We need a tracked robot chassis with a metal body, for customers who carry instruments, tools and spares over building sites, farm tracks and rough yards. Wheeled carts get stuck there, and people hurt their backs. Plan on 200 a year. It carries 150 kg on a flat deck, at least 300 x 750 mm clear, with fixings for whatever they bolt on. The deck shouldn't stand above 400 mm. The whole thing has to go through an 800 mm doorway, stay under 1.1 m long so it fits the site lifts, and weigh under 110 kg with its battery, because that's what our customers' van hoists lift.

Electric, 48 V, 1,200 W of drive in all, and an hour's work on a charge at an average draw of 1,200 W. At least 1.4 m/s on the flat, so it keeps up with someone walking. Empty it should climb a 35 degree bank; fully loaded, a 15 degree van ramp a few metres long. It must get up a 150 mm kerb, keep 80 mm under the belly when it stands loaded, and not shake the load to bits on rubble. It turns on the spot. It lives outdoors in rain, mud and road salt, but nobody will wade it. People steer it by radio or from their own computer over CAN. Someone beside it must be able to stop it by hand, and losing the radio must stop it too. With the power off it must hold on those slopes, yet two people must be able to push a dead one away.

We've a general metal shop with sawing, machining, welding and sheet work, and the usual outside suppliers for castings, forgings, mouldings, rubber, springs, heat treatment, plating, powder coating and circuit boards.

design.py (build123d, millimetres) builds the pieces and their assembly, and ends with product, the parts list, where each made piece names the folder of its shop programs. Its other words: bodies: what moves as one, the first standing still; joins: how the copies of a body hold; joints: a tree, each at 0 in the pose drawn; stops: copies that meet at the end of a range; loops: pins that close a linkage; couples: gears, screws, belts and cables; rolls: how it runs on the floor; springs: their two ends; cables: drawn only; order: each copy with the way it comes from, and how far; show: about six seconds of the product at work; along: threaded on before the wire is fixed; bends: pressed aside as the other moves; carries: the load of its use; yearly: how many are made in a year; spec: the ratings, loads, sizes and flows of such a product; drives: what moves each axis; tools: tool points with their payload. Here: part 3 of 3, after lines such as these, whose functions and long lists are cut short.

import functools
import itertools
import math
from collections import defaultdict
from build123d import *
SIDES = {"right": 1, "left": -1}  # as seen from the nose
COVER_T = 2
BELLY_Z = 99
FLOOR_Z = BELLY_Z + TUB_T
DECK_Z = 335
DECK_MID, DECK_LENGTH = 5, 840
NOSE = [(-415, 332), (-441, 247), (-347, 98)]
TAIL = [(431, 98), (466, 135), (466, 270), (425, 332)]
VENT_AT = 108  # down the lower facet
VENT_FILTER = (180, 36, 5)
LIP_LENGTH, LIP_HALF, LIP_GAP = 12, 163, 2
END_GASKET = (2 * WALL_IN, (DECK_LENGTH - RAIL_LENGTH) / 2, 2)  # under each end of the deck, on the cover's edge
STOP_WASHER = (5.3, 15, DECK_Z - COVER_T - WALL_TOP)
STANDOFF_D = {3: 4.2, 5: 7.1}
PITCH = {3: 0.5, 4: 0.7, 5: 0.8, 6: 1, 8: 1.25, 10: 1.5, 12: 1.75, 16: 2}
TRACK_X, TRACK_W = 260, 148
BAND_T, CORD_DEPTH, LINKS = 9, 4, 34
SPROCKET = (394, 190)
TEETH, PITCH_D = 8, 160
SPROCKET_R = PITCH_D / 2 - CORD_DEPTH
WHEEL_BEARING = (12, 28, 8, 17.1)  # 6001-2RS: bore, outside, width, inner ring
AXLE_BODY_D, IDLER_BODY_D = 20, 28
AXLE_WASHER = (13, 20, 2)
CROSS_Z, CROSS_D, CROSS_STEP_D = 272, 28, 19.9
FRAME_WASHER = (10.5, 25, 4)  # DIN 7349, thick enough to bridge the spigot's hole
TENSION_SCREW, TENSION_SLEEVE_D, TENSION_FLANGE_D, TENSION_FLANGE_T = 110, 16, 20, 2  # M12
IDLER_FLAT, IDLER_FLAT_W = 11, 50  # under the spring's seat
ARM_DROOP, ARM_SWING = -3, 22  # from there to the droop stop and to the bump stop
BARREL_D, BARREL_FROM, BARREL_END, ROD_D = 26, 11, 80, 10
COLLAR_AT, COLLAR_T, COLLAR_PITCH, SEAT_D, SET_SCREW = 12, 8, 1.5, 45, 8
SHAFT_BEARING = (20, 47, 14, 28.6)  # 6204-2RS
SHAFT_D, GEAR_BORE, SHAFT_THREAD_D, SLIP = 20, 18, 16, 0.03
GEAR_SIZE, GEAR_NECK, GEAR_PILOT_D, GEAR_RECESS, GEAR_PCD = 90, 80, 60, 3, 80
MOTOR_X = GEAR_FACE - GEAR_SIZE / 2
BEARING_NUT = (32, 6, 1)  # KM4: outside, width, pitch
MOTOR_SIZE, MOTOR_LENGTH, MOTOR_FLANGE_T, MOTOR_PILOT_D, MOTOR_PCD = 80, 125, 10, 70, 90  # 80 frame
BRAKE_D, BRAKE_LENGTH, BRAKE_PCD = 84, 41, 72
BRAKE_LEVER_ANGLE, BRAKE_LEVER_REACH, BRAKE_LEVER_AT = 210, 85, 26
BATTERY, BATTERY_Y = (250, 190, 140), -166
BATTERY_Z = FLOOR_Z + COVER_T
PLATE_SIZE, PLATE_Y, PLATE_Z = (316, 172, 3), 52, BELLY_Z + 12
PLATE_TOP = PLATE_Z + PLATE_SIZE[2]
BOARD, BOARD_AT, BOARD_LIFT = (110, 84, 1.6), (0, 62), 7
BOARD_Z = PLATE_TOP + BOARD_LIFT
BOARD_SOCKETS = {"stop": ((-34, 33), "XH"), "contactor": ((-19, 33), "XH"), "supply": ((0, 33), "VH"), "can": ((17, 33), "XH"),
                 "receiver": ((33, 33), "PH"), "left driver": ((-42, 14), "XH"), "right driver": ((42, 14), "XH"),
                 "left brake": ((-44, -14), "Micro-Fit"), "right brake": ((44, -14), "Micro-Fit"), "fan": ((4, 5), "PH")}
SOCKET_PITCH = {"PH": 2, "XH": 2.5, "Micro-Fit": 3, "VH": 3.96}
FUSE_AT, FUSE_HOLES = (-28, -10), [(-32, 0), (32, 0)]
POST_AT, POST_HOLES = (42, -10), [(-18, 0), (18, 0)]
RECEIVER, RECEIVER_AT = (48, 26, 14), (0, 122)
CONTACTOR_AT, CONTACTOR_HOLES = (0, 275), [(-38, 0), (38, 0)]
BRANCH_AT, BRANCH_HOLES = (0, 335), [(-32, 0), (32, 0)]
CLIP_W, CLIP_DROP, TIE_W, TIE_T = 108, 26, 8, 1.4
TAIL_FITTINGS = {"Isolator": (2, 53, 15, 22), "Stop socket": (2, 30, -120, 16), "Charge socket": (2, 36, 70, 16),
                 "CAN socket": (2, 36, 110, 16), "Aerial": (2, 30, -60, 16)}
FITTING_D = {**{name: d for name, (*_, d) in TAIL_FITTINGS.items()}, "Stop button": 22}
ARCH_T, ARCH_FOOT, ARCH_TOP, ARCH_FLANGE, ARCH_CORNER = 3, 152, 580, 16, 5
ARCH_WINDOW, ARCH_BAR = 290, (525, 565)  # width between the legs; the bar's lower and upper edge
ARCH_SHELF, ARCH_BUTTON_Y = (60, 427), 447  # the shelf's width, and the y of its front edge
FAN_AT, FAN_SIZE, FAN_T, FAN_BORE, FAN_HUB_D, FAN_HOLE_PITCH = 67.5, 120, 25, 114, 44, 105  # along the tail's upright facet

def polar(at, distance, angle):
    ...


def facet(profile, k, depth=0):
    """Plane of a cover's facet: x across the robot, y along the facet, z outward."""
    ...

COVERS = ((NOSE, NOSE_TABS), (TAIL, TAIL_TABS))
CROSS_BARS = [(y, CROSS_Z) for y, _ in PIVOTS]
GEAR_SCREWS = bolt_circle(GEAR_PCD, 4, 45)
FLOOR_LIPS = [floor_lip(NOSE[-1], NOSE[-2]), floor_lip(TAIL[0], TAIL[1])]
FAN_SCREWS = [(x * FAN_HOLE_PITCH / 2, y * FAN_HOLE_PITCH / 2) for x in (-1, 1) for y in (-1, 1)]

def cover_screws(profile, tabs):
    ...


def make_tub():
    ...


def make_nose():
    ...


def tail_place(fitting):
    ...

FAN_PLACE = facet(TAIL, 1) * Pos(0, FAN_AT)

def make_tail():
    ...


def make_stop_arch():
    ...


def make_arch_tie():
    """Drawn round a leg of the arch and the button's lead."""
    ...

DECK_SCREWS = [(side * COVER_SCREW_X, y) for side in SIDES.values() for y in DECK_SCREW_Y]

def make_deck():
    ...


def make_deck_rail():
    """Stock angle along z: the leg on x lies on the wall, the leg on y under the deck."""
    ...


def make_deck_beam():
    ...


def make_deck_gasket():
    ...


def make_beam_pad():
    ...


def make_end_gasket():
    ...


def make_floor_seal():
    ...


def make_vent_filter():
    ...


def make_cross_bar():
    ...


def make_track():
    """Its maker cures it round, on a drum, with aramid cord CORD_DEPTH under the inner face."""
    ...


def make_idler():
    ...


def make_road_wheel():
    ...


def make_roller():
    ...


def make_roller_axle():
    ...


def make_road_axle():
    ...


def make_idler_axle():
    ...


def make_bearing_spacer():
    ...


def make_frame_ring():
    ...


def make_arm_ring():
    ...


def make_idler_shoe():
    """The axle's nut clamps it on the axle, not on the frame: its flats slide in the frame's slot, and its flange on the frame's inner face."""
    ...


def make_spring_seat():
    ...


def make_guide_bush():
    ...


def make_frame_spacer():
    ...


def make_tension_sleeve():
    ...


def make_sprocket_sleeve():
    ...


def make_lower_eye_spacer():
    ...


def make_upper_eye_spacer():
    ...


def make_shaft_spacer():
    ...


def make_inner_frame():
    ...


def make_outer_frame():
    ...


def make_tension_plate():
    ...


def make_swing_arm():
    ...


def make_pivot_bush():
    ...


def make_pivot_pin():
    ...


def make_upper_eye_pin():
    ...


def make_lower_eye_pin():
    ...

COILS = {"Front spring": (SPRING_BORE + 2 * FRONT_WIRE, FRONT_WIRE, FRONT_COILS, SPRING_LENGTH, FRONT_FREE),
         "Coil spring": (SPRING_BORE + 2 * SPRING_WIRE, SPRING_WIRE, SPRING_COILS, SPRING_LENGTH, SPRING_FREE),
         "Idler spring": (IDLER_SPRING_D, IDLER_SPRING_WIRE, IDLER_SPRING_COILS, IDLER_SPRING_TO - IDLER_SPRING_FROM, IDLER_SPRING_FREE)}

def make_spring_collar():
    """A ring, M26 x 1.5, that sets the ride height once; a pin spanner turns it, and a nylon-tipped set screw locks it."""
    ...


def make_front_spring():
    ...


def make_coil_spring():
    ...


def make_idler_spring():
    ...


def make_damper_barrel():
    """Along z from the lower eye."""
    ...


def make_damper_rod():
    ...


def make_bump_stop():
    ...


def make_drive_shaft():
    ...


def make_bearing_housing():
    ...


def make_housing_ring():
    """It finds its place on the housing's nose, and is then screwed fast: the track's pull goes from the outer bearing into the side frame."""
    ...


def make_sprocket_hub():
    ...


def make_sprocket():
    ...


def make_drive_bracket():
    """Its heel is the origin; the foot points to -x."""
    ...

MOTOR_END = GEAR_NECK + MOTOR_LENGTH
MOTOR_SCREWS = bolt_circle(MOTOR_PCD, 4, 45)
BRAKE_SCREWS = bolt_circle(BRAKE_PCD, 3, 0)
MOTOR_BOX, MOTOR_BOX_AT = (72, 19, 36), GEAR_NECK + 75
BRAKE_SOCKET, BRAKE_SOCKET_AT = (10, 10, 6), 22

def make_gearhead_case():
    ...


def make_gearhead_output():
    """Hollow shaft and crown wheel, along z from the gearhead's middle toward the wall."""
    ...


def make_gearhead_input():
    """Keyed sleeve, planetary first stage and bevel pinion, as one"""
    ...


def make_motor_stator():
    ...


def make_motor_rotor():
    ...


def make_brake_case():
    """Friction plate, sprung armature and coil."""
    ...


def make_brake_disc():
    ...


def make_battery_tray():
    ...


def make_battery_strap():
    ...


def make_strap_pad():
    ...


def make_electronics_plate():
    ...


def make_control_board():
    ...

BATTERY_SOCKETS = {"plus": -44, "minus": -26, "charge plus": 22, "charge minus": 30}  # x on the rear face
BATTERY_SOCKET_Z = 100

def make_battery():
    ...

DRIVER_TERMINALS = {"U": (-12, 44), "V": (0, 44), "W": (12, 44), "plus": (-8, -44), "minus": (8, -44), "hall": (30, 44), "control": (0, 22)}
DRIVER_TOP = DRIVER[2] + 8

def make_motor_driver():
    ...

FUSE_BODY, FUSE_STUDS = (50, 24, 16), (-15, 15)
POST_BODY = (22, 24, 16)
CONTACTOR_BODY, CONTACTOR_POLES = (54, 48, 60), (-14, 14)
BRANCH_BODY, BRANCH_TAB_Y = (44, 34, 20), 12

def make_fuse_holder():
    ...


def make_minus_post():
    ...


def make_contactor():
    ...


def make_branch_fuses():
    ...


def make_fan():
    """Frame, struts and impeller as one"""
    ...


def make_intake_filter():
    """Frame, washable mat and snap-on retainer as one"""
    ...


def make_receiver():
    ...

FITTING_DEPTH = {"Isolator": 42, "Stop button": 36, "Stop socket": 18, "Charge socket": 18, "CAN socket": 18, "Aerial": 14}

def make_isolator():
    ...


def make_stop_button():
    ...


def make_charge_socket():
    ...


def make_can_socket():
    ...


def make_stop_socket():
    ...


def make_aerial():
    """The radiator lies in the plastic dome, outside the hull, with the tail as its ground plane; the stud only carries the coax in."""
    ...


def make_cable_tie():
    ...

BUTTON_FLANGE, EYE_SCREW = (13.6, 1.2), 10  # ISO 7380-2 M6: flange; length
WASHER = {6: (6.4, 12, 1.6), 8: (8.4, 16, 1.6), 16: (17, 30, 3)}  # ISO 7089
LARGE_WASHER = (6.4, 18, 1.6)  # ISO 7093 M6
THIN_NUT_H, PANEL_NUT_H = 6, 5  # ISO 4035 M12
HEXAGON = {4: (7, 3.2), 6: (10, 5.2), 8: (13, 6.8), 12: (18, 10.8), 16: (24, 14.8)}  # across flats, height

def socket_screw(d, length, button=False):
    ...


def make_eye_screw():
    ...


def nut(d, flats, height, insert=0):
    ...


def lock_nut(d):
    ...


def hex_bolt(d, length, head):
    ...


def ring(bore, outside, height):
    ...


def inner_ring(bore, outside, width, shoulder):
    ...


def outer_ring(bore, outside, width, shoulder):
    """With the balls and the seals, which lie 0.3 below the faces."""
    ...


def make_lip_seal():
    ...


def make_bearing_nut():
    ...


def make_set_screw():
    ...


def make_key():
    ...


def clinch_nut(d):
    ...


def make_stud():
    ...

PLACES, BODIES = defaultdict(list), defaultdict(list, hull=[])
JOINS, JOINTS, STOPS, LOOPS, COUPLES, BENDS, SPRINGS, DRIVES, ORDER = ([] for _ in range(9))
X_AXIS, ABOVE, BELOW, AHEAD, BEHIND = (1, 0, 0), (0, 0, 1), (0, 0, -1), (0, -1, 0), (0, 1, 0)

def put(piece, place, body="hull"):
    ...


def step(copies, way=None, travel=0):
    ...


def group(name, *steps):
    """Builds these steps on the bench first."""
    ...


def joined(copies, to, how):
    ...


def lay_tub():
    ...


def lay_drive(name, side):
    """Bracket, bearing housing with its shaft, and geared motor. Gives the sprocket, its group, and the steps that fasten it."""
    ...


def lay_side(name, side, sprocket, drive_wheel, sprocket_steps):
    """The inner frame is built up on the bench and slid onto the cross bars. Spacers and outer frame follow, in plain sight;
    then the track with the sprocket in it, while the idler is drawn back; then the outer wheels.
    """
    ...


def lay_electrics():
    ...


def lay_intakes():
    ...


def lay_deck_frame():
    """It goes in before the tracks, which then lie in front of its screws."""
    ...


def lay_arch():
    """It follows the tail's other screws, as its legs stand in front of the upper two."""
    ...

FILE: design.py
def lay_covers():
    for corner, way, _, bend_from in FLOOR_LIPS:
        middle, face = polar(corner, (abs(corner[0] - bend_from) + LIP_LENGTH) / 2, way), polar((0, 0), 1, way + math.copysign(90, -corner[0]))
        seal = put("Floor seal", Location(Plane((0, *middle), x_dir=X_AXIS, z_dir=(0, *face))))
        ORDER.append(step(joined([seal], "Tub-1", "glue"), (0, *face), 10))
    fan = FAN_PLACE * Pos(0, 0, -COVER_T - FAN_T)
    fittings = [step(put("Fan", fan), AHEAD, 30), step([put("Fan screw", FAN_PLACE * Pos(*at)) for at in FAN_SCREWS], BEHIND, 40),
                step([put("Fan nut", fan * Location((*at, 0), (180, 0, 0))) for at in FAN_SCREWS], AHEAD, 15)]
    for name, (k, *_, d) in TAIL_FITTINGS.items():
        place, out = tail_place(name), facet(TAIL, k).z_dir
        fittings += [step(put(name, place), out, 50), step(put(f"Panel nut {d}", place * Pos(0, 0, -COVER_T - PANEL_NUT_H)), -out, 45)]
    nose, mat = put("Nose", Pos()), put("Vent filter", facet(NOSE, 1) * Pos(0, VENT_AT, -COVER_T - VENT_FILTER[2]))
    filtered = group("nose", step(nose), step(joined([mat], nose, "glue"), -facet(NOSE, 1).z_dir, 10))  # glued round its rim
    covers = (filtered, AHEAD), (group("tail", step(put("Tail", Pos())), *fittings), BEHIND)
    for (cover, way), (profile, tabs) in zip(covers, COVERS):
        ORDER.append(step(cover, way, 110))
        screws = cover_screws(profile, tabs)
        if profile is TAIL:
            del screws[2:6]  # the upright facet's four hold the arch too, and are longer
        ORDER.extend(step(put("Cover screw", place), Plane(place).z_dir, 15) for place in screws)
    lay_arch()
    deck = put("Deck", Pos())
    ends = [put("End gasket", Pos(0, DECK_MID + way * (DECK_LENGTH - END_GASKET[1]) / 2, DECK_Z - COVER_T - END_GASKET[2])) for way in (-1, 1)]
    lid = group("deck", step(deck), step(joined(ends, deck, "glue"), BELOW, 15))
    ORDER.extend([step(lid, ABOVE, 20), step([put("Deck screw", Pos(*at, DECK_Z)) for at in DECK_SCREWS], ABOVE, 15)])


lay_tub()
DRIVE_WHEELS = {name: lay_drive(name, side) for name, side in SIDES.items()}
lay_electrics()
lay_intakes()
lay_deck_frame()
for side_name, side_sign in SIDES.items():
    lay_side(side_name, side_sign, *DRIVE_WHEELS[side_name])
lay_covers()


def copies(piece, shape):
    return [place * shape for place in PLACES[piece]]


if __name__ == "__main__":
    assembly = Compound(children=[
        *copies("Tub", make_tub()),  # Tub
        *copies("Cross bar", make_cross_bar()),  # Cross bar
        *copies("Nose", make_nose()),  # Nose
        *copies("Tail", make_tail()),  # Tail
        *copies("Stop arch", make_stop_arch()),  # Stop arch
        *copies("Deck", make_deck()),  # Deck
        *copies("Deck rail", make_deck_rail()),  # Deck rail
        *copies("Deck beam", make_deck_beam()),  # Deck beam
        *copies("Deck gasket", make_deck_gasket()),  # Deck gasket
        *copies("Beam pad", make_beam_pad()),  # Beam pad
        *copies("End gasket", make_end_gasket()),  # End gasket
        *copies("Floor seal", make_floor_seal()),  # Floor seal
        *copies("Vent filter", make_vent_filter()),  # Vent filter
        *copies("Track", make_track()),  # Track
        *copies("Idler", make_idler()),  # Idler
        *copies("Road wheel", make_road_wheel()),  # Road wheel
        *copies("Roller", make_roller()),  # Roller
        *copies("Idler axle", make_idler_axle()),  # Idler axle
        *copies("Road axle", make_road_axle()),  # Road axle
        *copies("Roller axle", make_roller_axle()),  # Roller axle
        *copies("Bearing spacer", make_bearing_spacer()),  # Bearing spacer
        *copies("Frame ring", make_frame_ring()),  # Frame ring
        *copies("Arm ring", make_arm_ring()),  # Arm ring
        *copies("Inner frame", make_inner_frame()),  # Inner frame
        *copies("Outer frame", make_outer_frame()),  # Outer frame
        *copies("Frame spacer", make_frame_spacer()),  # Frame spacer
        *copies("Tension plate", make_tension_plate()),  # Tension plate
        *copies("Tension sleeve", make_tension_sleeve()),  # Tension sleeve
        *copies("Guide bush", make_guide_bush()),  # Guide bush
        *copies("Spring seat", make_spring_seat()),  # Spring seat
        *copies("Idler spring", make_idler_spring()),  # Idler spring
        *copies("Idler shoe", make_idler_shoe()),  # Idler shoe
        *copies("Swing arm", make_swing_arm()),  # Swing arm
        *copies("Pivot bush", make_pivot_bush()),  # Pivot bush
        *copies("Pivot pin", make_pivot_pin()),  # Pivot pin
        *copies("Upper eye pin", make_upper_eye_pin()),  # Upper eye pin
        *copies("Lower eye pin", make_lower_eye_pin()),  # Lower eye pin
        *copies("Upper eye spacer", make_upper_eye_spacer()),  # Upper eye spacer
        *copies("Lower eye spacer", make_lower_eye_spacer()),  # Lower eye spacer
        *copies("Coil spring", make_coil_spring()),  # Coil spring
        *copies("Front spring", make_front_spring()),  # Front spring
        *copies("Spring collar", make_spring_collar()),  # Spring collar
        *copies("Damper barrel", make_damper_barrel()),  # Damper barrel
        *copies("Damper rod", make_damper_rod()),  # Damper rod
        *copies("Bump stop", make_bump_stop()),  # Bump stop
        *copies("Drive bracket", make_drive_bracket()),  # Drive bracket
        *copies("Bearing housing", make_bearing_housing()),  # Bearing housing
        *copies("Housing ring", make_housing_ring()),  # Housing ring
        *copies("Drive shaft", make_drive_shaft()),  # Drive shaft
        *copies("Shaft spacer", make_shaft_spacer()),  # Shaft spacer
        *copies("Sprocket hub", make_sprocket_hub()),  # Sprocket hub
        *copies("Sprocket", make_sprocket()),  # Sprocket
        *copies("Sprocket sleeve", make_sprocket_sleeve()),  # Sprocket sleeve
        *copies("Gearhead case", make_gearhead_case()),  # Gearhead case
        *copies("Gearhead input", make_gearhead_input()),  # Gearhead input
        *copies("Gearhead output", make_gearhead_output()),  # Gearhead output
        *copies("Motor stator", make_motor_stator()),  # Motor stator
        *copies("Motor rotor", make_motor_rotor()),  # Motor rotor
        *copies("Brake case", make_brake_case()),  # Brake case
        *copies("Brake disc", make_brake_disc()),  # Brake disc
        *copies("Battery tray", make_battery_tray()),  # Battery tray
        *copies("Battery strap", make_battery_strap()),  # Battery strap
        *copies("Strap pad", make_strap_pad()),  # Strap pad
        *copies("Electronics plate", make_electronics_plate()),  # Electronics plate
        *copies("Control board", make_control_board()),  # Control board
        *copies("Battery", make_battery()),  # Battery
        *copies("Motor driver", make_motor_driver()),  # Motor driver
        *copies("Fuse holder", make_fuse_holder()),  # Fuse holder
        *copies("Minus post", make_minus_post()),  # Minus post
        *copies("Contactor", make_contactor()),  # Contactor
        *copies("Branch fuses", make_branch_fuses()),  # Branch fuses
        *copies("Fan", make_fan()),  # Fan
        *copies("Intake filter", make_intake_filter()),  # Intake filter
        *copies("Receiver", make_receiver()),  # Receiver
        *copies("Isolator", make_isolator()),  # Isolator
        *copies("Stop button", make_stop_button()),  # Stop button
        *copies("Stop socket", make_stop_socket()),  # Stop socket
        *copies("Charge socket", make_charge_socket()),  # Charge socket
        *copies("CAN socket", make_can_socket()),  # CAN socket
        *copies("Aerial", make_aerial()),  # Aerial
        *copies("Cable tie", make_cable_tie()),  # Cable tie
        *copies("Arch tie", make_arch_tie()),  # Arch tie
        *copies("Lip seal", make_lip_seal()),  # Lip seal
        *copies("Bearing nut", make_bearing_nut()),  # Bearing nut
        *copies("Set screw", make_set_screw()),  # Set screw
        *copies("Key", make_key()),  # Key
        *copies("Unit nut", clinch_nut(4)),  # Unit nut
        *copies("Cover nut", clinch_nut(5)),  # Cover nut
        *copies("Wheel bearing inner ring", inner_ring(*WHEEL_BEARING)),  # Wheel bearing inner ring
        *copies("Wheel bearing outer ring", outer_ring(*WHEEL_BEARING)),  # Wheel bearing outer ring
        *copies("Shaft bearing inner ring", inner_ring(*SHAFT_BEARING)),  # Shaft bearing inner ring
        *copies("Shaft bearing outer ring", outer_ring(*SHAFT_BEARING)),  # Shaft bearing outer ring
        *copies("Axle washer", ring(*AXLE_WASHER)),  # Axle washer
        *copies("Axle nut", lock_nut(12)),  # Axle nut
        *copies("Shaft washer", ring(*WASHER[16])),  # Shaft washer
        *copies("Shaft nut", lock_nut(16)),  # Shaft nut
        *copies("Sprocket washer", ring(*LARGE_WASHER)),  # Sprocket washer
        *copies("Sprocket screw", socket_screw(6, 45)),  # Sprocket screw
        *copies("Housing washer", ring(*WASHER[8])),  # Housing washer
        *copies("Housing screw", hex_bolt(8, 30, 5.3)),  # Housing screw
        *copies("Motor screw", socket_screw(6, 20)),  # Motor screw
        *copies("Brake screw", socket_screw(4, 45)),  # Brake screw
        *copies("Frame screw", socket_screw(10, 16, button=True)),  # Frame screw
        *copies("Frame washer", ring(*FRAME_WASHER)),  # Frame washer
        *copies("Eye screw", make_eye_screw()),  # Eye screw
        *copies("Rail screw", socket_screw(6, 20, button=True)),  # Rail screw
        *copies("Cover screw", socket_screw(5, 8, button=True)),  # Cover screw
        *copies("Deck screw", socket_screw(5, 10, button=True)),  # Deck screw
        *copies("Stop washer", ring(*STOP_WASHER)),  # Stop washer
        *copies("Fan screw", socket_screw(4, 35, button=True)),  # Fan screw
        *copies("Filter screw", socket_screw(4, 16, button=True)),  # Filter screw
        *copies("Fan nut", lock_nut(4)),  # Fan nut
        *copies("Unit screw", socket_screw(4, 10)),  # Unit screw
        *copies("Board screw", socket_screw(3, 6)),  # Board screw
        *copies("Tension screw", socket_screw(12, TENSION_SCREW)),  # Tension screw
        *copies("Tension nut", nut(12, HEXAGON[12][0], THIN_NUT_H)),  # Tension nut
        *copies("Floor stud", make_stud()),  # Floor stud
        *copies("Floor washer", ring(*WASHER[6])),  # Floor washer
        *copies("Floor nut", lock_nut(6)),  # Floor nut
        *copies("Floor standoff", ring(5, STANDOFF_D[5], PLATE_Z - BELLY_Z)),  # Floor standoff
        *copies("Board standoff", ring(3, STANDOFF_D[3], BOARD_Z - PLATE_Z)),  # Board standoff
        *copies("Panel nut 22", nut(22, 27, PANEL_NUT_H)),  # Panel nut 22
        *copies("Panel nut 16", nut(16, 20, PANEL_NUT_H)),  # Panel nut 16
    ])


# ---------------------------------------------------------------- harness


def lead(d, colour, *points):
    """A cable in straight runs from terminal to terminal, its corners bent at 3.5 diameters."""
    points = [Vector(p) for p in points]
    ways = [(b - a).normalized() for a, b in zip(points, points[1:])]
    through = [(points[0], ways[0])]
    for corner, before, after in zip(points[1:], ways, ways[1:]):
        reach = max(3.5 * d * math.tan(math.radians(before.get_angle(after)) / 2), d)
        through += [(corner - before * reach, before), (corner + after * reach, after)]
    through.append((points[-1], ways[-1]))
    return {"d": d, "finish": f"{colour} plastic", "through": [["hull", list(at), list(way)] for at, way in through]}

def harness():
    clip_y, clip_z = CROSS_BARS[-1][0], CROSS_Z - CLIP_DROP

    def lane(x):
        """Through the tie's loop, front to rear."""
        return [(x, clip_y - 45, clip_z), (x, clip_y + 30, clip_z)]

    def riser(terminal, z):
        return [terminal, (*terminal[:2], z)]

    def board(socket, pin=0):
        (x, y), series = BOARD_SOCKETS[socket]
        return BOARD_AT[0] + x + SOCKET_PITCH[series] * pin, BOARD_AT[1] + y, BOARD_Z + BOARD[2]

    def battery(socket, run):
        x, y, z = BATTERY_SOCKETS[socket], BATTERY_Y + BATTERY[1] / 2 + 3, BATTERY_Z + BATTERY_SOCKET_Z
        return [(x, y, z), (x, y + run, z)]

    def driver(side, terminal):
        x, y = DRIVER_TERMINALS[terminal]
        return side * MOTOR_X + x, PLATE_Y + y, PLATE_TOP + DRIVER_TOP

    def tail(fitting, dx=0, run=30):
        return [(tail_place(fitting) * Pos(-dx, 0, -FITTING_DEPTH[fitting] - z)).position for z in (run, 0)]

    fuse_in, fuse_out = ((FUSE_AT[0] + x, FUSE_AT[1], PLATE_TOP + FUSE_BODY[2] + 12) for x in FUSE_STUDS)
    post = (*POST_AT, PLATE_TOP + POST_BODY[2] + 12)
    switched, live = ((CONTACTOR_AT[0] + x, CONTACTOR_AT[1], FLOOR_Z + CONTACTOR_BODY[2] + 12) for x in CONTACTOR_POLES)

    def lug(stud, dx, dy, z):
        """A ring lug that leaves a stud sideways, and then goes up or down to z."""
        start = Vector(stud) + Vector(dx, dy).normalized() * 3 - Vector(0, 0, 3)
        return [start, *riser((stud[0] + dx, stud[1] + dy, stud[2] - 3), z)]

    cables = [
        lead(5.5, "red", *battery("plus", 58), fuse_in),
        lead(5.5, "black", *battery("minus", 20), *riser(post, 204)[::-1]),
        lead(5.5, "red", *riser(fuse_out, clip_z), (fuse_out[0], 290, clip_z), *tail("Isolator", -5, 47)),
        lead(5.5, "red", *riser(live, 222), *tail("Isolator", 5, 76)),
        lead(5.5, "red", *riser(driver(1, "plus"), clip_z), *lane(46), (46, 240, 205), *riser(switched, 205)[::-1]),
        lead(5.5, "red", *riser(driver(-1, "plus"), clip_z), *lane(-41), (-41, 240, 215), *lug(switched, -27, 0, 215)[::-1]),
        lead(5.5, "black", *lug(post, 25, 0, 192), *riser(driver(1, "minus"), 192)[::-1]),
        lead(5.5, "black", *lug(post, -12, 22, 186), *riser(driver(-1, "minus"), 186)[::-1]),
        lead(2, "black", *lug(post, 0, 14, 165), *riser(board("supply", 0.5), 165)[::-1]),
        lead(4, "black", (16, RECEIVER_AT[1], PLATE_TOP + RECEIVER[2]), (16, RECEIVER_AT[1], 160), *riser(board("receiver"), 160)[::-1]),
        lead(2.5, "black", *riser((-16, RECEIVER_AT[1], PLATE_TOP + RECEIVER[2]), 170), (-48, 150, 215), (-48, 150, clip_z),
             (-48, 300, clip_z), *tail("Aerial", 0, 50)),
        lead(4, "purple", *riser(board("can"), clip_z), (17, 215, clip_z), (17, 300, 262), *tail("CAN socket", 0, 45)),
        lead(5, "black", (0, ARCH_BUTTON_Y, ARCH_TOP - FITTING_DEPTH["Stop button"]), (0, ARCH_BUTTON_Y, ARCH_BAR[0] - 20),
             (-158, 475, ARCH_BAR[0] - 30), (-158, 475, 340), *((tail_place("Stop socket") * Pos(0, 0, z)).position for z in (30, 3))),
    ]
    for colour, stud, socket, x, rise in (("red", live, board("supply", -0.5), -2, clip_z), ("orange", switched, board("contactor", 1), -7, 232)):
        fuse = [(stud[0], BRANCH_AT[1] + way * BRANCH_TAB_Y, FLOOR_Z + BRANCH_BODY[2]) for way in (-1, 1)]
        cables += [lead(2, colour, *lug(stud, 0, fuse[0][1] - stud[1], fuse[0][2])),
                   lead(2, colour, *riser(socket, rise), *lane(x), (x, 300, 205), *riser(fuse[1], 170)[::-1])]
    for pole, colour in ((-1, "red"), (1, "black")):
        fan, hub = board("fan", pole / 2), (FAN_PLACE * Pos(0, 0, -COVER_T - FAN_T)).position
        cables.append(lead(1.5, colour, *riser(fan, clip_z), lane(fan[0])[1], (fan[0], 300, hub.Z), (fan[0], hub.Y, hub.Z)))
        coil = (CONTACTOR_AT[0] + 3 * pole, CONTACTOR_AT[1] - CONTACTOR_BODY[1] / 2 - 4, FLOOR_Z + 45)
        stop, charge = board("stop", pole / 2), battery("charge plus" if pole < 0 else "charge minus", 25)
        cables += [lead(2, colour, *riser(board("contactor", (pole - 1) / 2), clip_z), (-20.25 + 1.25 * pole, 200, clip_z),
                        (coil[0], 225, 200), (coil[0], 225, coil[2]), coil),
                   lead(2, "yellow", *riser(stop, clip_z), (stop[0], 300, clip_z), (stop[0], 318, 252), *tail("Stop socket", 3 * pole)),
                   lead(3, colour, *charge, (charge[0][0], 20, clip_z), (charge[0][0], 320, clip_z), *tail("Charge socket", 3 * pole))]
    for name, side in SIDES.items():
        socket_y, socket_z = SPROCKET[0] - MOTOR_BOX_AT - MOTOR_BOX[2] / 2, SPROCKET[1] + (MOTOR_SIZE + MOTOR_BOX[1]) / 2
        for terminal, colour in (("U", "yellow"), ("V", "green"), ("W", "blue"), ("hall", "grey")):
            start = driver(side, terminal)
            cables.append(lead(4.5, colour, *riser(start, socket_z), (start[0], socket_y, socket_z)))
        cables.append(lead(4, "grey", *riser(board(f"{name} driver"), 190), *riser(driver(side, "control"), 190)[::-1]))
        for pole, colour in ((-1, "red"), (1, "black")):
            dx, dz = polar((0, 0), -BRAKE_SOCKET_AT, BRAKE_LEVER_ANGLE)
            end = (side * (MOTOR_X + dx) + 2 * pole, SPROCKET[0] - MOTOR_END - BRAKE_LENGTH - BRAKE_SOCKET[2], SPROCKET[1] + dz)
            cables.append(lead(2, colour, *riser(board(f"{name} brake", pole / 2), end[2]), (side * 62 + 2 * pole, 118 + 2 * pole * -side, end[2]),
                               (end[0], 122 + 2 * pole * -side, end[2]), end))
    return cables


def made(material, finish, *names):
    return {name: {"folder": name.lower().replace(" ", "_"), "material": material, "finish": finish} for name in names}


def bought(what, finish, material, grams, **more):
    return {"bought": what, "finish": finish, "material": material, "grams": grams, **more}


def thread(d, start, end, male=False, pitch=None):
    return {"male": male, "d": d, "pitch": pitch or PITCH[d], "from": list(start), "to": list(end)}


def drive_to(distance, seconds, lifted=None, steady=False):
    drives = {f"{name} sprocket": round(math.degrees(distance / SPROCKET_R)) for name in SIDES}
    arms = {f"{name} arm {k}": ARM_SWING * (k == lifted) for name in SIDES for k in (1, 2, 3)}
    return {"move": {"roll": distance, **drives, **arms}, "seconds": seconds, "steady": steady}


def panel_fitting(name, what, finish, grams):
    d = FITTING_D[name]
    return {name: bought(what, finish, "PA6", grams, threads=[thread(d, (0, 0, 0), (0, 0, -12), True, 1)])}


MOTOR = "brushless motor 48 V 600 W 3000 rpm, 80 frame, with Hall sensors"
GEARHEAD = "right-angle planetary bevel gearbox 15:1, 90 frame, 18 hollow shaft"
BRAKE = "spring-applied brake 48 V 20 W, 2.5 N m, with latching hand release"
DAMPER = "coil-over damper 128 x 21, eyes 15, with bump rubber, without spring"
PIECES = {
    **made("stainless steel 304", "stainless steel", "Tub", "Cross bar", "Nose", "Tail", "Deck", "Inner frame", "Outer frame",
           "Tension plate", "Swing arm", "Drive bracket", "Housing ring", "Stop arch"),
    **made("stainless steel 303", "stainless steel", "Bearing spacer", "Frame ring", "Arm ring", "Pivot pin", "Tension sleeve",
           "Shaft spacer", "Sprocket hub", "Sprocket sleeve"),
    # 42CrMo4 is bought quenched and tempered, at about 30 HRC.
    **made("alloy steel 42CrMo4", "zinc steel", "Idler axle", "Road axle", "Roller axle"),
    **made("alloy steel 42CrMo4", "chrome", "Upper eye pin", "Lower eye pin"),
    **made("steel C45", "zinc steel", "Drive shaft"),
    **made("phosphor bronze", "bronze", "Pivot bush", "Idler shoe"),
    **made("acetal (POM)", "black plastic", "Guide bush"),
    **made("aluminium 6061-T6", "aluminium", "Deck rail", "Deck beam", "Frame spacer", "Bearing housing", "Spring collar", "Spring seat"),
    **made("aluminium 6061-T6", "#b4200f anodised", "Upper eye spacer", "Lower eye spacer"),
    **made("aluminium 5052-H32", "aluminium", "Electronics plate", "Battery tray", "Battery strap"),
    **made("spring steel", "black paint", *COILS),
    **made("PA6-GF30", "#1c1d1f plastic", "Idler", "Road wheel", "Roller"),
    **made("PA6", "#1c1d1f plastic", "Sprocket"),
    **made("rubber EPDM", "black rubber", "Beam pad"),
    **made("foam", "black rubber", "Deck gasket", "End gasket", "Floor seal", "Strap pad"),  # closed-cell EPDM
    **made("foam", "black rubber", "Vent filter"),  # open-cell filter foam, 30 pores an inch
    **made("FR4", "green", "Control board"),
    "Track": bought(f"endless rubber robot track {TRACK_W} x {math.pi * PITCH_D / TEETH:.1f} x {LINKS} links, with aramid cord", "black rubber", "rubber NR", 5400),
    "Motor stator": bought(MOTOR, "black paint", "aluminium", 2300, threads=[thread(4, (*at, MOTOR_END), (*at, MOTOR_END - 10)) for at in BRAKE_SCREWS]),
    "Motor rotor": bought(MOTOR, "steel", "steel", 900),
    "Gearhead case": bought(GEARHEAD, "aluminium", "aluminium", 1900,
                            threads=[thread(8, (GEAR_SIZE / 2, *at), (GEAR_SIZE / 2 - 16, *at)) for at in GEAR_SCREWS]
                            + [thread(6, (*at, GEAR_NECK), (*at, GEAR_NECK - 14)) for at in MOTOR_SCREWS]),
    "Gearhead input": bought(GEARHEAD, "steel", "steel", 300),
    "Gearhead output": bought(GEARHEAD, "steel", "steel", 700),
    "Brake case": bought(BRAKE, "zinc steel", "steel", 1000),
    "Brake disc": bought(BRAKE, "steel", "steel", 100),
    "Damper barrel": bought(DAMPER, "chrome", "steel", 170, threads=[thread(BARREL_D, (0, 0, BARREL_FROM), (0, 0, 40), True, COLLAR_PITCH)]),
    "Damper rod": bought(DAMPER, "chrome", "steel", 90),
    "Bump stop": bought(DAMPER, "black rubber", "rubber", 3),
    "Battery": bought("lithium battery pack 48 V 30 Ah with protection board (BMS), thermistor, fused charge port and handle", "#1f4f8f plastic", "ABS", 8500),
    "Motor driver": bought("brushless motor driver 48 V, 20 A continuous, 40 A peak", "black paint", "aluminium", 520),
    "Fuse holder": bought("MIDI fuse holder with fuse 50 A 58 V", "black plastic", "PA6", 45),
    "Minus post": bought("insulated terminal post M6 100 A", "black plastic", "PA6", 30),
    "Contactor": bought("DC contactor 100 A, coil 48 V 6 W", "black plastic", "PA6", 350),
    "Branch fuses": bought("two-way mini blade fuse holder with fuses 3 A 58 V", "black plastic", "PA6", 40),
    "Fan": bought("fan 120x120x25, 48 V 6 W, IP55", "black plastic", "PBT-GF30", 190),
    "Intake filter": bought("air intake filter for a 120 fan opening, with open-cell foam mat", "black plastic", "ABS", 45),
    "Receiver": bought("radio receiver 2.4 GHz 5 V, SBUS, with failsafe", "black plastic", "ABS", 15),
    **panel_fitting("Isolator", "rotary battery isolator switch 60 V 100 A, M22", "black plastic", 70),
    **panel_fitting("Stop button", "latching emergency stop button 22 mm, normally closed, 60 V 3 A, IP67 front and back, with cable and D-coded M12 plug",
                    "red plastic", 45),
    **panel_fitting("Stop socket", "D-coded M12 panel socket, 4 poles, M16", "chrome", 14),
    **panel_fitting("Charge socket", "keyed charge socket M16, 2 shrouded female contacts, 7 A", "chrome", 14),
    **panel_fitting("CAN socket", "keyed M12 panel socket, 5 poles, M16", "chrome", 14),
    **panel_fitting("Aerial", "panel aerial 2.4 GHz, M16", "black plastic", 25),
    **{f"Panel nut {d}": bought(f"panel nut M{d}x1", "zinc steel", "brass", 6, threads=[thread(d, (0, 0, 0), (0, 0, PANEL_NUT_H), pitch=1)]) for d in (16, 22)},
    "Cable tie": bought("double-loop cable tie 8 x 1.4", "black plastic", "PA6", 4, flexible=True),
    "Arch tie": bought("cable tie 200 x 4.8, for outdoors", "black plastic", "PA6", 1, flexible=True),
    "Lip seal": bought("shaft lip seal DIN 3760 AS 28x40x7 NBR", "black rubber", "rubber NBR", 14),
    "Bearing nut": bought("bearing nut KM4 M20x1", "zinc steel", "steel", 20,
                          threads=[thread(SHAFT_D, (0, 0, 0), (0, 0, BEARING_NUT[1]), pitch=BEARING_NUT[2])]),
    "Key": bought("parallel key DIN 6885 A 6x6x40", "steel", "steel", 11),
    "Axle washer": bought("washer ISO 7092 12", "zinc steel", "steel", 3),
    "Sprocket washer": bought("large washer ISO 7093 6", "stainless steel", "stainless steel 304", 3),
    "Frame washer": bought("thick washer DIN 7349 10.5", "stainless steel", "stainless steel 304", 13),
    "Tension screw": bought(f"socket cap screw DIN 912 M12x{TENSION_SCREW} 8.8, fully threaded, with nylon locking patch", "zinc steel", "steel", 100,
                            threads=[thread(12, (0, 0, 0), (0, 0, -TENSION_SCREW), True)]),
    "Set screw": bought(f"nylon-tipped set screw M4x{SET_SCREW}", "stainless steel", "stainless steel 304", 0.6,
                        threads=[thread(4, (0, 0, 0), (0, 0, -SET_SCREW), True)]),
    "Stop washer": bought("thick washer DIN 7349 5.3", "stainless steel", "stainless steel 304", 2.5),
    "Eye screw": bought(f"flanged button head screw ISO 7380-2 M6x{EYE_SCREW}", "stainless steel", "stainless steel 304", 4,
                        threads=[thread(6, (0, 0, 0), (0, 0, -EYE_SCREW), True)]),
    # Every fixing screw without a lock nut, and the bearing nut, goes in with medium thread locker. Clinch parts are the hardened kind, for stainless.
    **{name: {"bought": size, "finish": "stainless steel"} for name, size in {
        "Wheel bearing inner ring": "BEARING 6001", "Wheel bearing outer ring": "BEARING 6001", "Shaft bearing inner ring": "BEARING 6204",
        "Shaft bearing outer ring": "BEARING 6204", "Axle nut": "ISO7040 M12", "Shaft washer": "ISO7089 M16", "Shaft nut": "ISO7040 M16",
        "Sprocket screw": "ISO4762 M6x45", "Housing washer": "ISO7089 M8", "Housing screw": "ISO4017 M8x30", "Motor screw": "ISO4762 M6x20",
        "Brake screw": "ISO4762 M4x45", "Frame screw": "ISO7380 M10x16", "Rail screw": "ISO7380 M6x20", "Cover screw": "ISO7380 M5x8",
        "Deck screw": "ISO7380 M5x10", "Fan screw": "ISO7380 M4x35", "Fan nut": "ISO10511 M4", "Unit screw": "ISO4762 M4x10",
        "Board screw": "ISO4762 M3x6", "Filter screw": "ISO7380 M4x16", "Tension nut": "ISO4035 M12",
        "Floor stud": "STUD M6x20", "Floor washer": "ISO7089 M6",
        "Floor nut": "ISO7040 M6", "Floor standoff": "STANDOFF M5x12", "Board standoff": "STANDOFF M3x10", "Unit nut": "CLINCH M4",
        "Cover nut": "CLINCH M5"}.items()},
}
PIECES["Idler axle"]["threads"] = [thread(12, (-IDLER_BODY_D / 2, 0, 0), (IDLER_FLAT, 0, 0))]

product = {
    "name": "ST600 tracked robot chassis",
    "yearly": 200,
    "pieces": PIECES,
    "bodies": dict(BODIES),
    "joins": JOINS,
    "joints": JOINTS,
    "stops": STOPS,
    "loops": LOOPS,
    "couples": COUPLES,
    "bends": BENDS,
    "springs": SPRINGS,
    "drives": DRIVES,
    # A payload or its plate is bolted down by the deck's eight M5 holes, with longer screws.
    "tools": [{"on": "Deck-1", "at": [0, DECK_MID, DECK_Z], "payload_kg": 150}],
    "carries": [{"on": ["Deck-1"], "newtons": 1470}],  # spread over the deck and its three beams
    # Rail 48 V, 50 A: battery (BMS) - fuse - isolator - contactor - both drivers, 40 A peak each for seconds, on 6 mm2; back by the minus post.
    # Rail 48 V, 2 A: isolator side of the contactor - branch fuse - board fuse - fan, converter and stop button.
    # Behind the stop button: contactor coil, both brakes, and the precharge resistor, which reaches the drivers by the other branch fuse.
    # Rail 5 V, 0.5 A: the board's converter - microcontroller, CAN transceiver and receiver.
    # Each motor: its own driver, by three 4 mm2 phase leads; its Hall sensors: that driver's Hall input, by a five-core cable.
    # Each brake, 0.42 A, and the contactor coil, 0.13 A: a low-side switch on the board, by two wires each.
    # Each driver: speed, direction, enable and speed pulses on the board's driver socket, by a five-core cable.
    # Stop button: by its plug to the tail's stop socket, and from there to the board's, by two wires. When it opens, the contactor drops and the brakes close.
    # The radio's stop switch, or the loss of its signal, does the same from afar through the board's three switches.
    # Receiver and CAN socket: their sockets on the board, where a TVS array guards the CAN pair. Aerial: the receiver, by coax. Charge socket: the battery's BMS, by two wires.
    "cables": harness(),
    "order": ORDER,
    "rolls": {"along": AHEAD, "wheels": [["right inner road wheel 2", "Road wheel-2"], ["left inner road wheel 2", "Road wheel-8"]]},
    "show": [drive_to(300, 1.2, steady=True), *(drive_to(420 + 120 * k, 0.5, lifted, True) for k, lifted in enumerate((1, 2, 3, None))),
             drive_to(900, 0.8), drive_to(0, 2)],
    "spec": {"size": [710, 960, None], "grams": 92000, "volts": 48, "watts": 1200, "run_hours": 1,
             "loads": [{"joint": "right sprocket", "newton_metres": DRIVES[0]["peak"]}]},
}
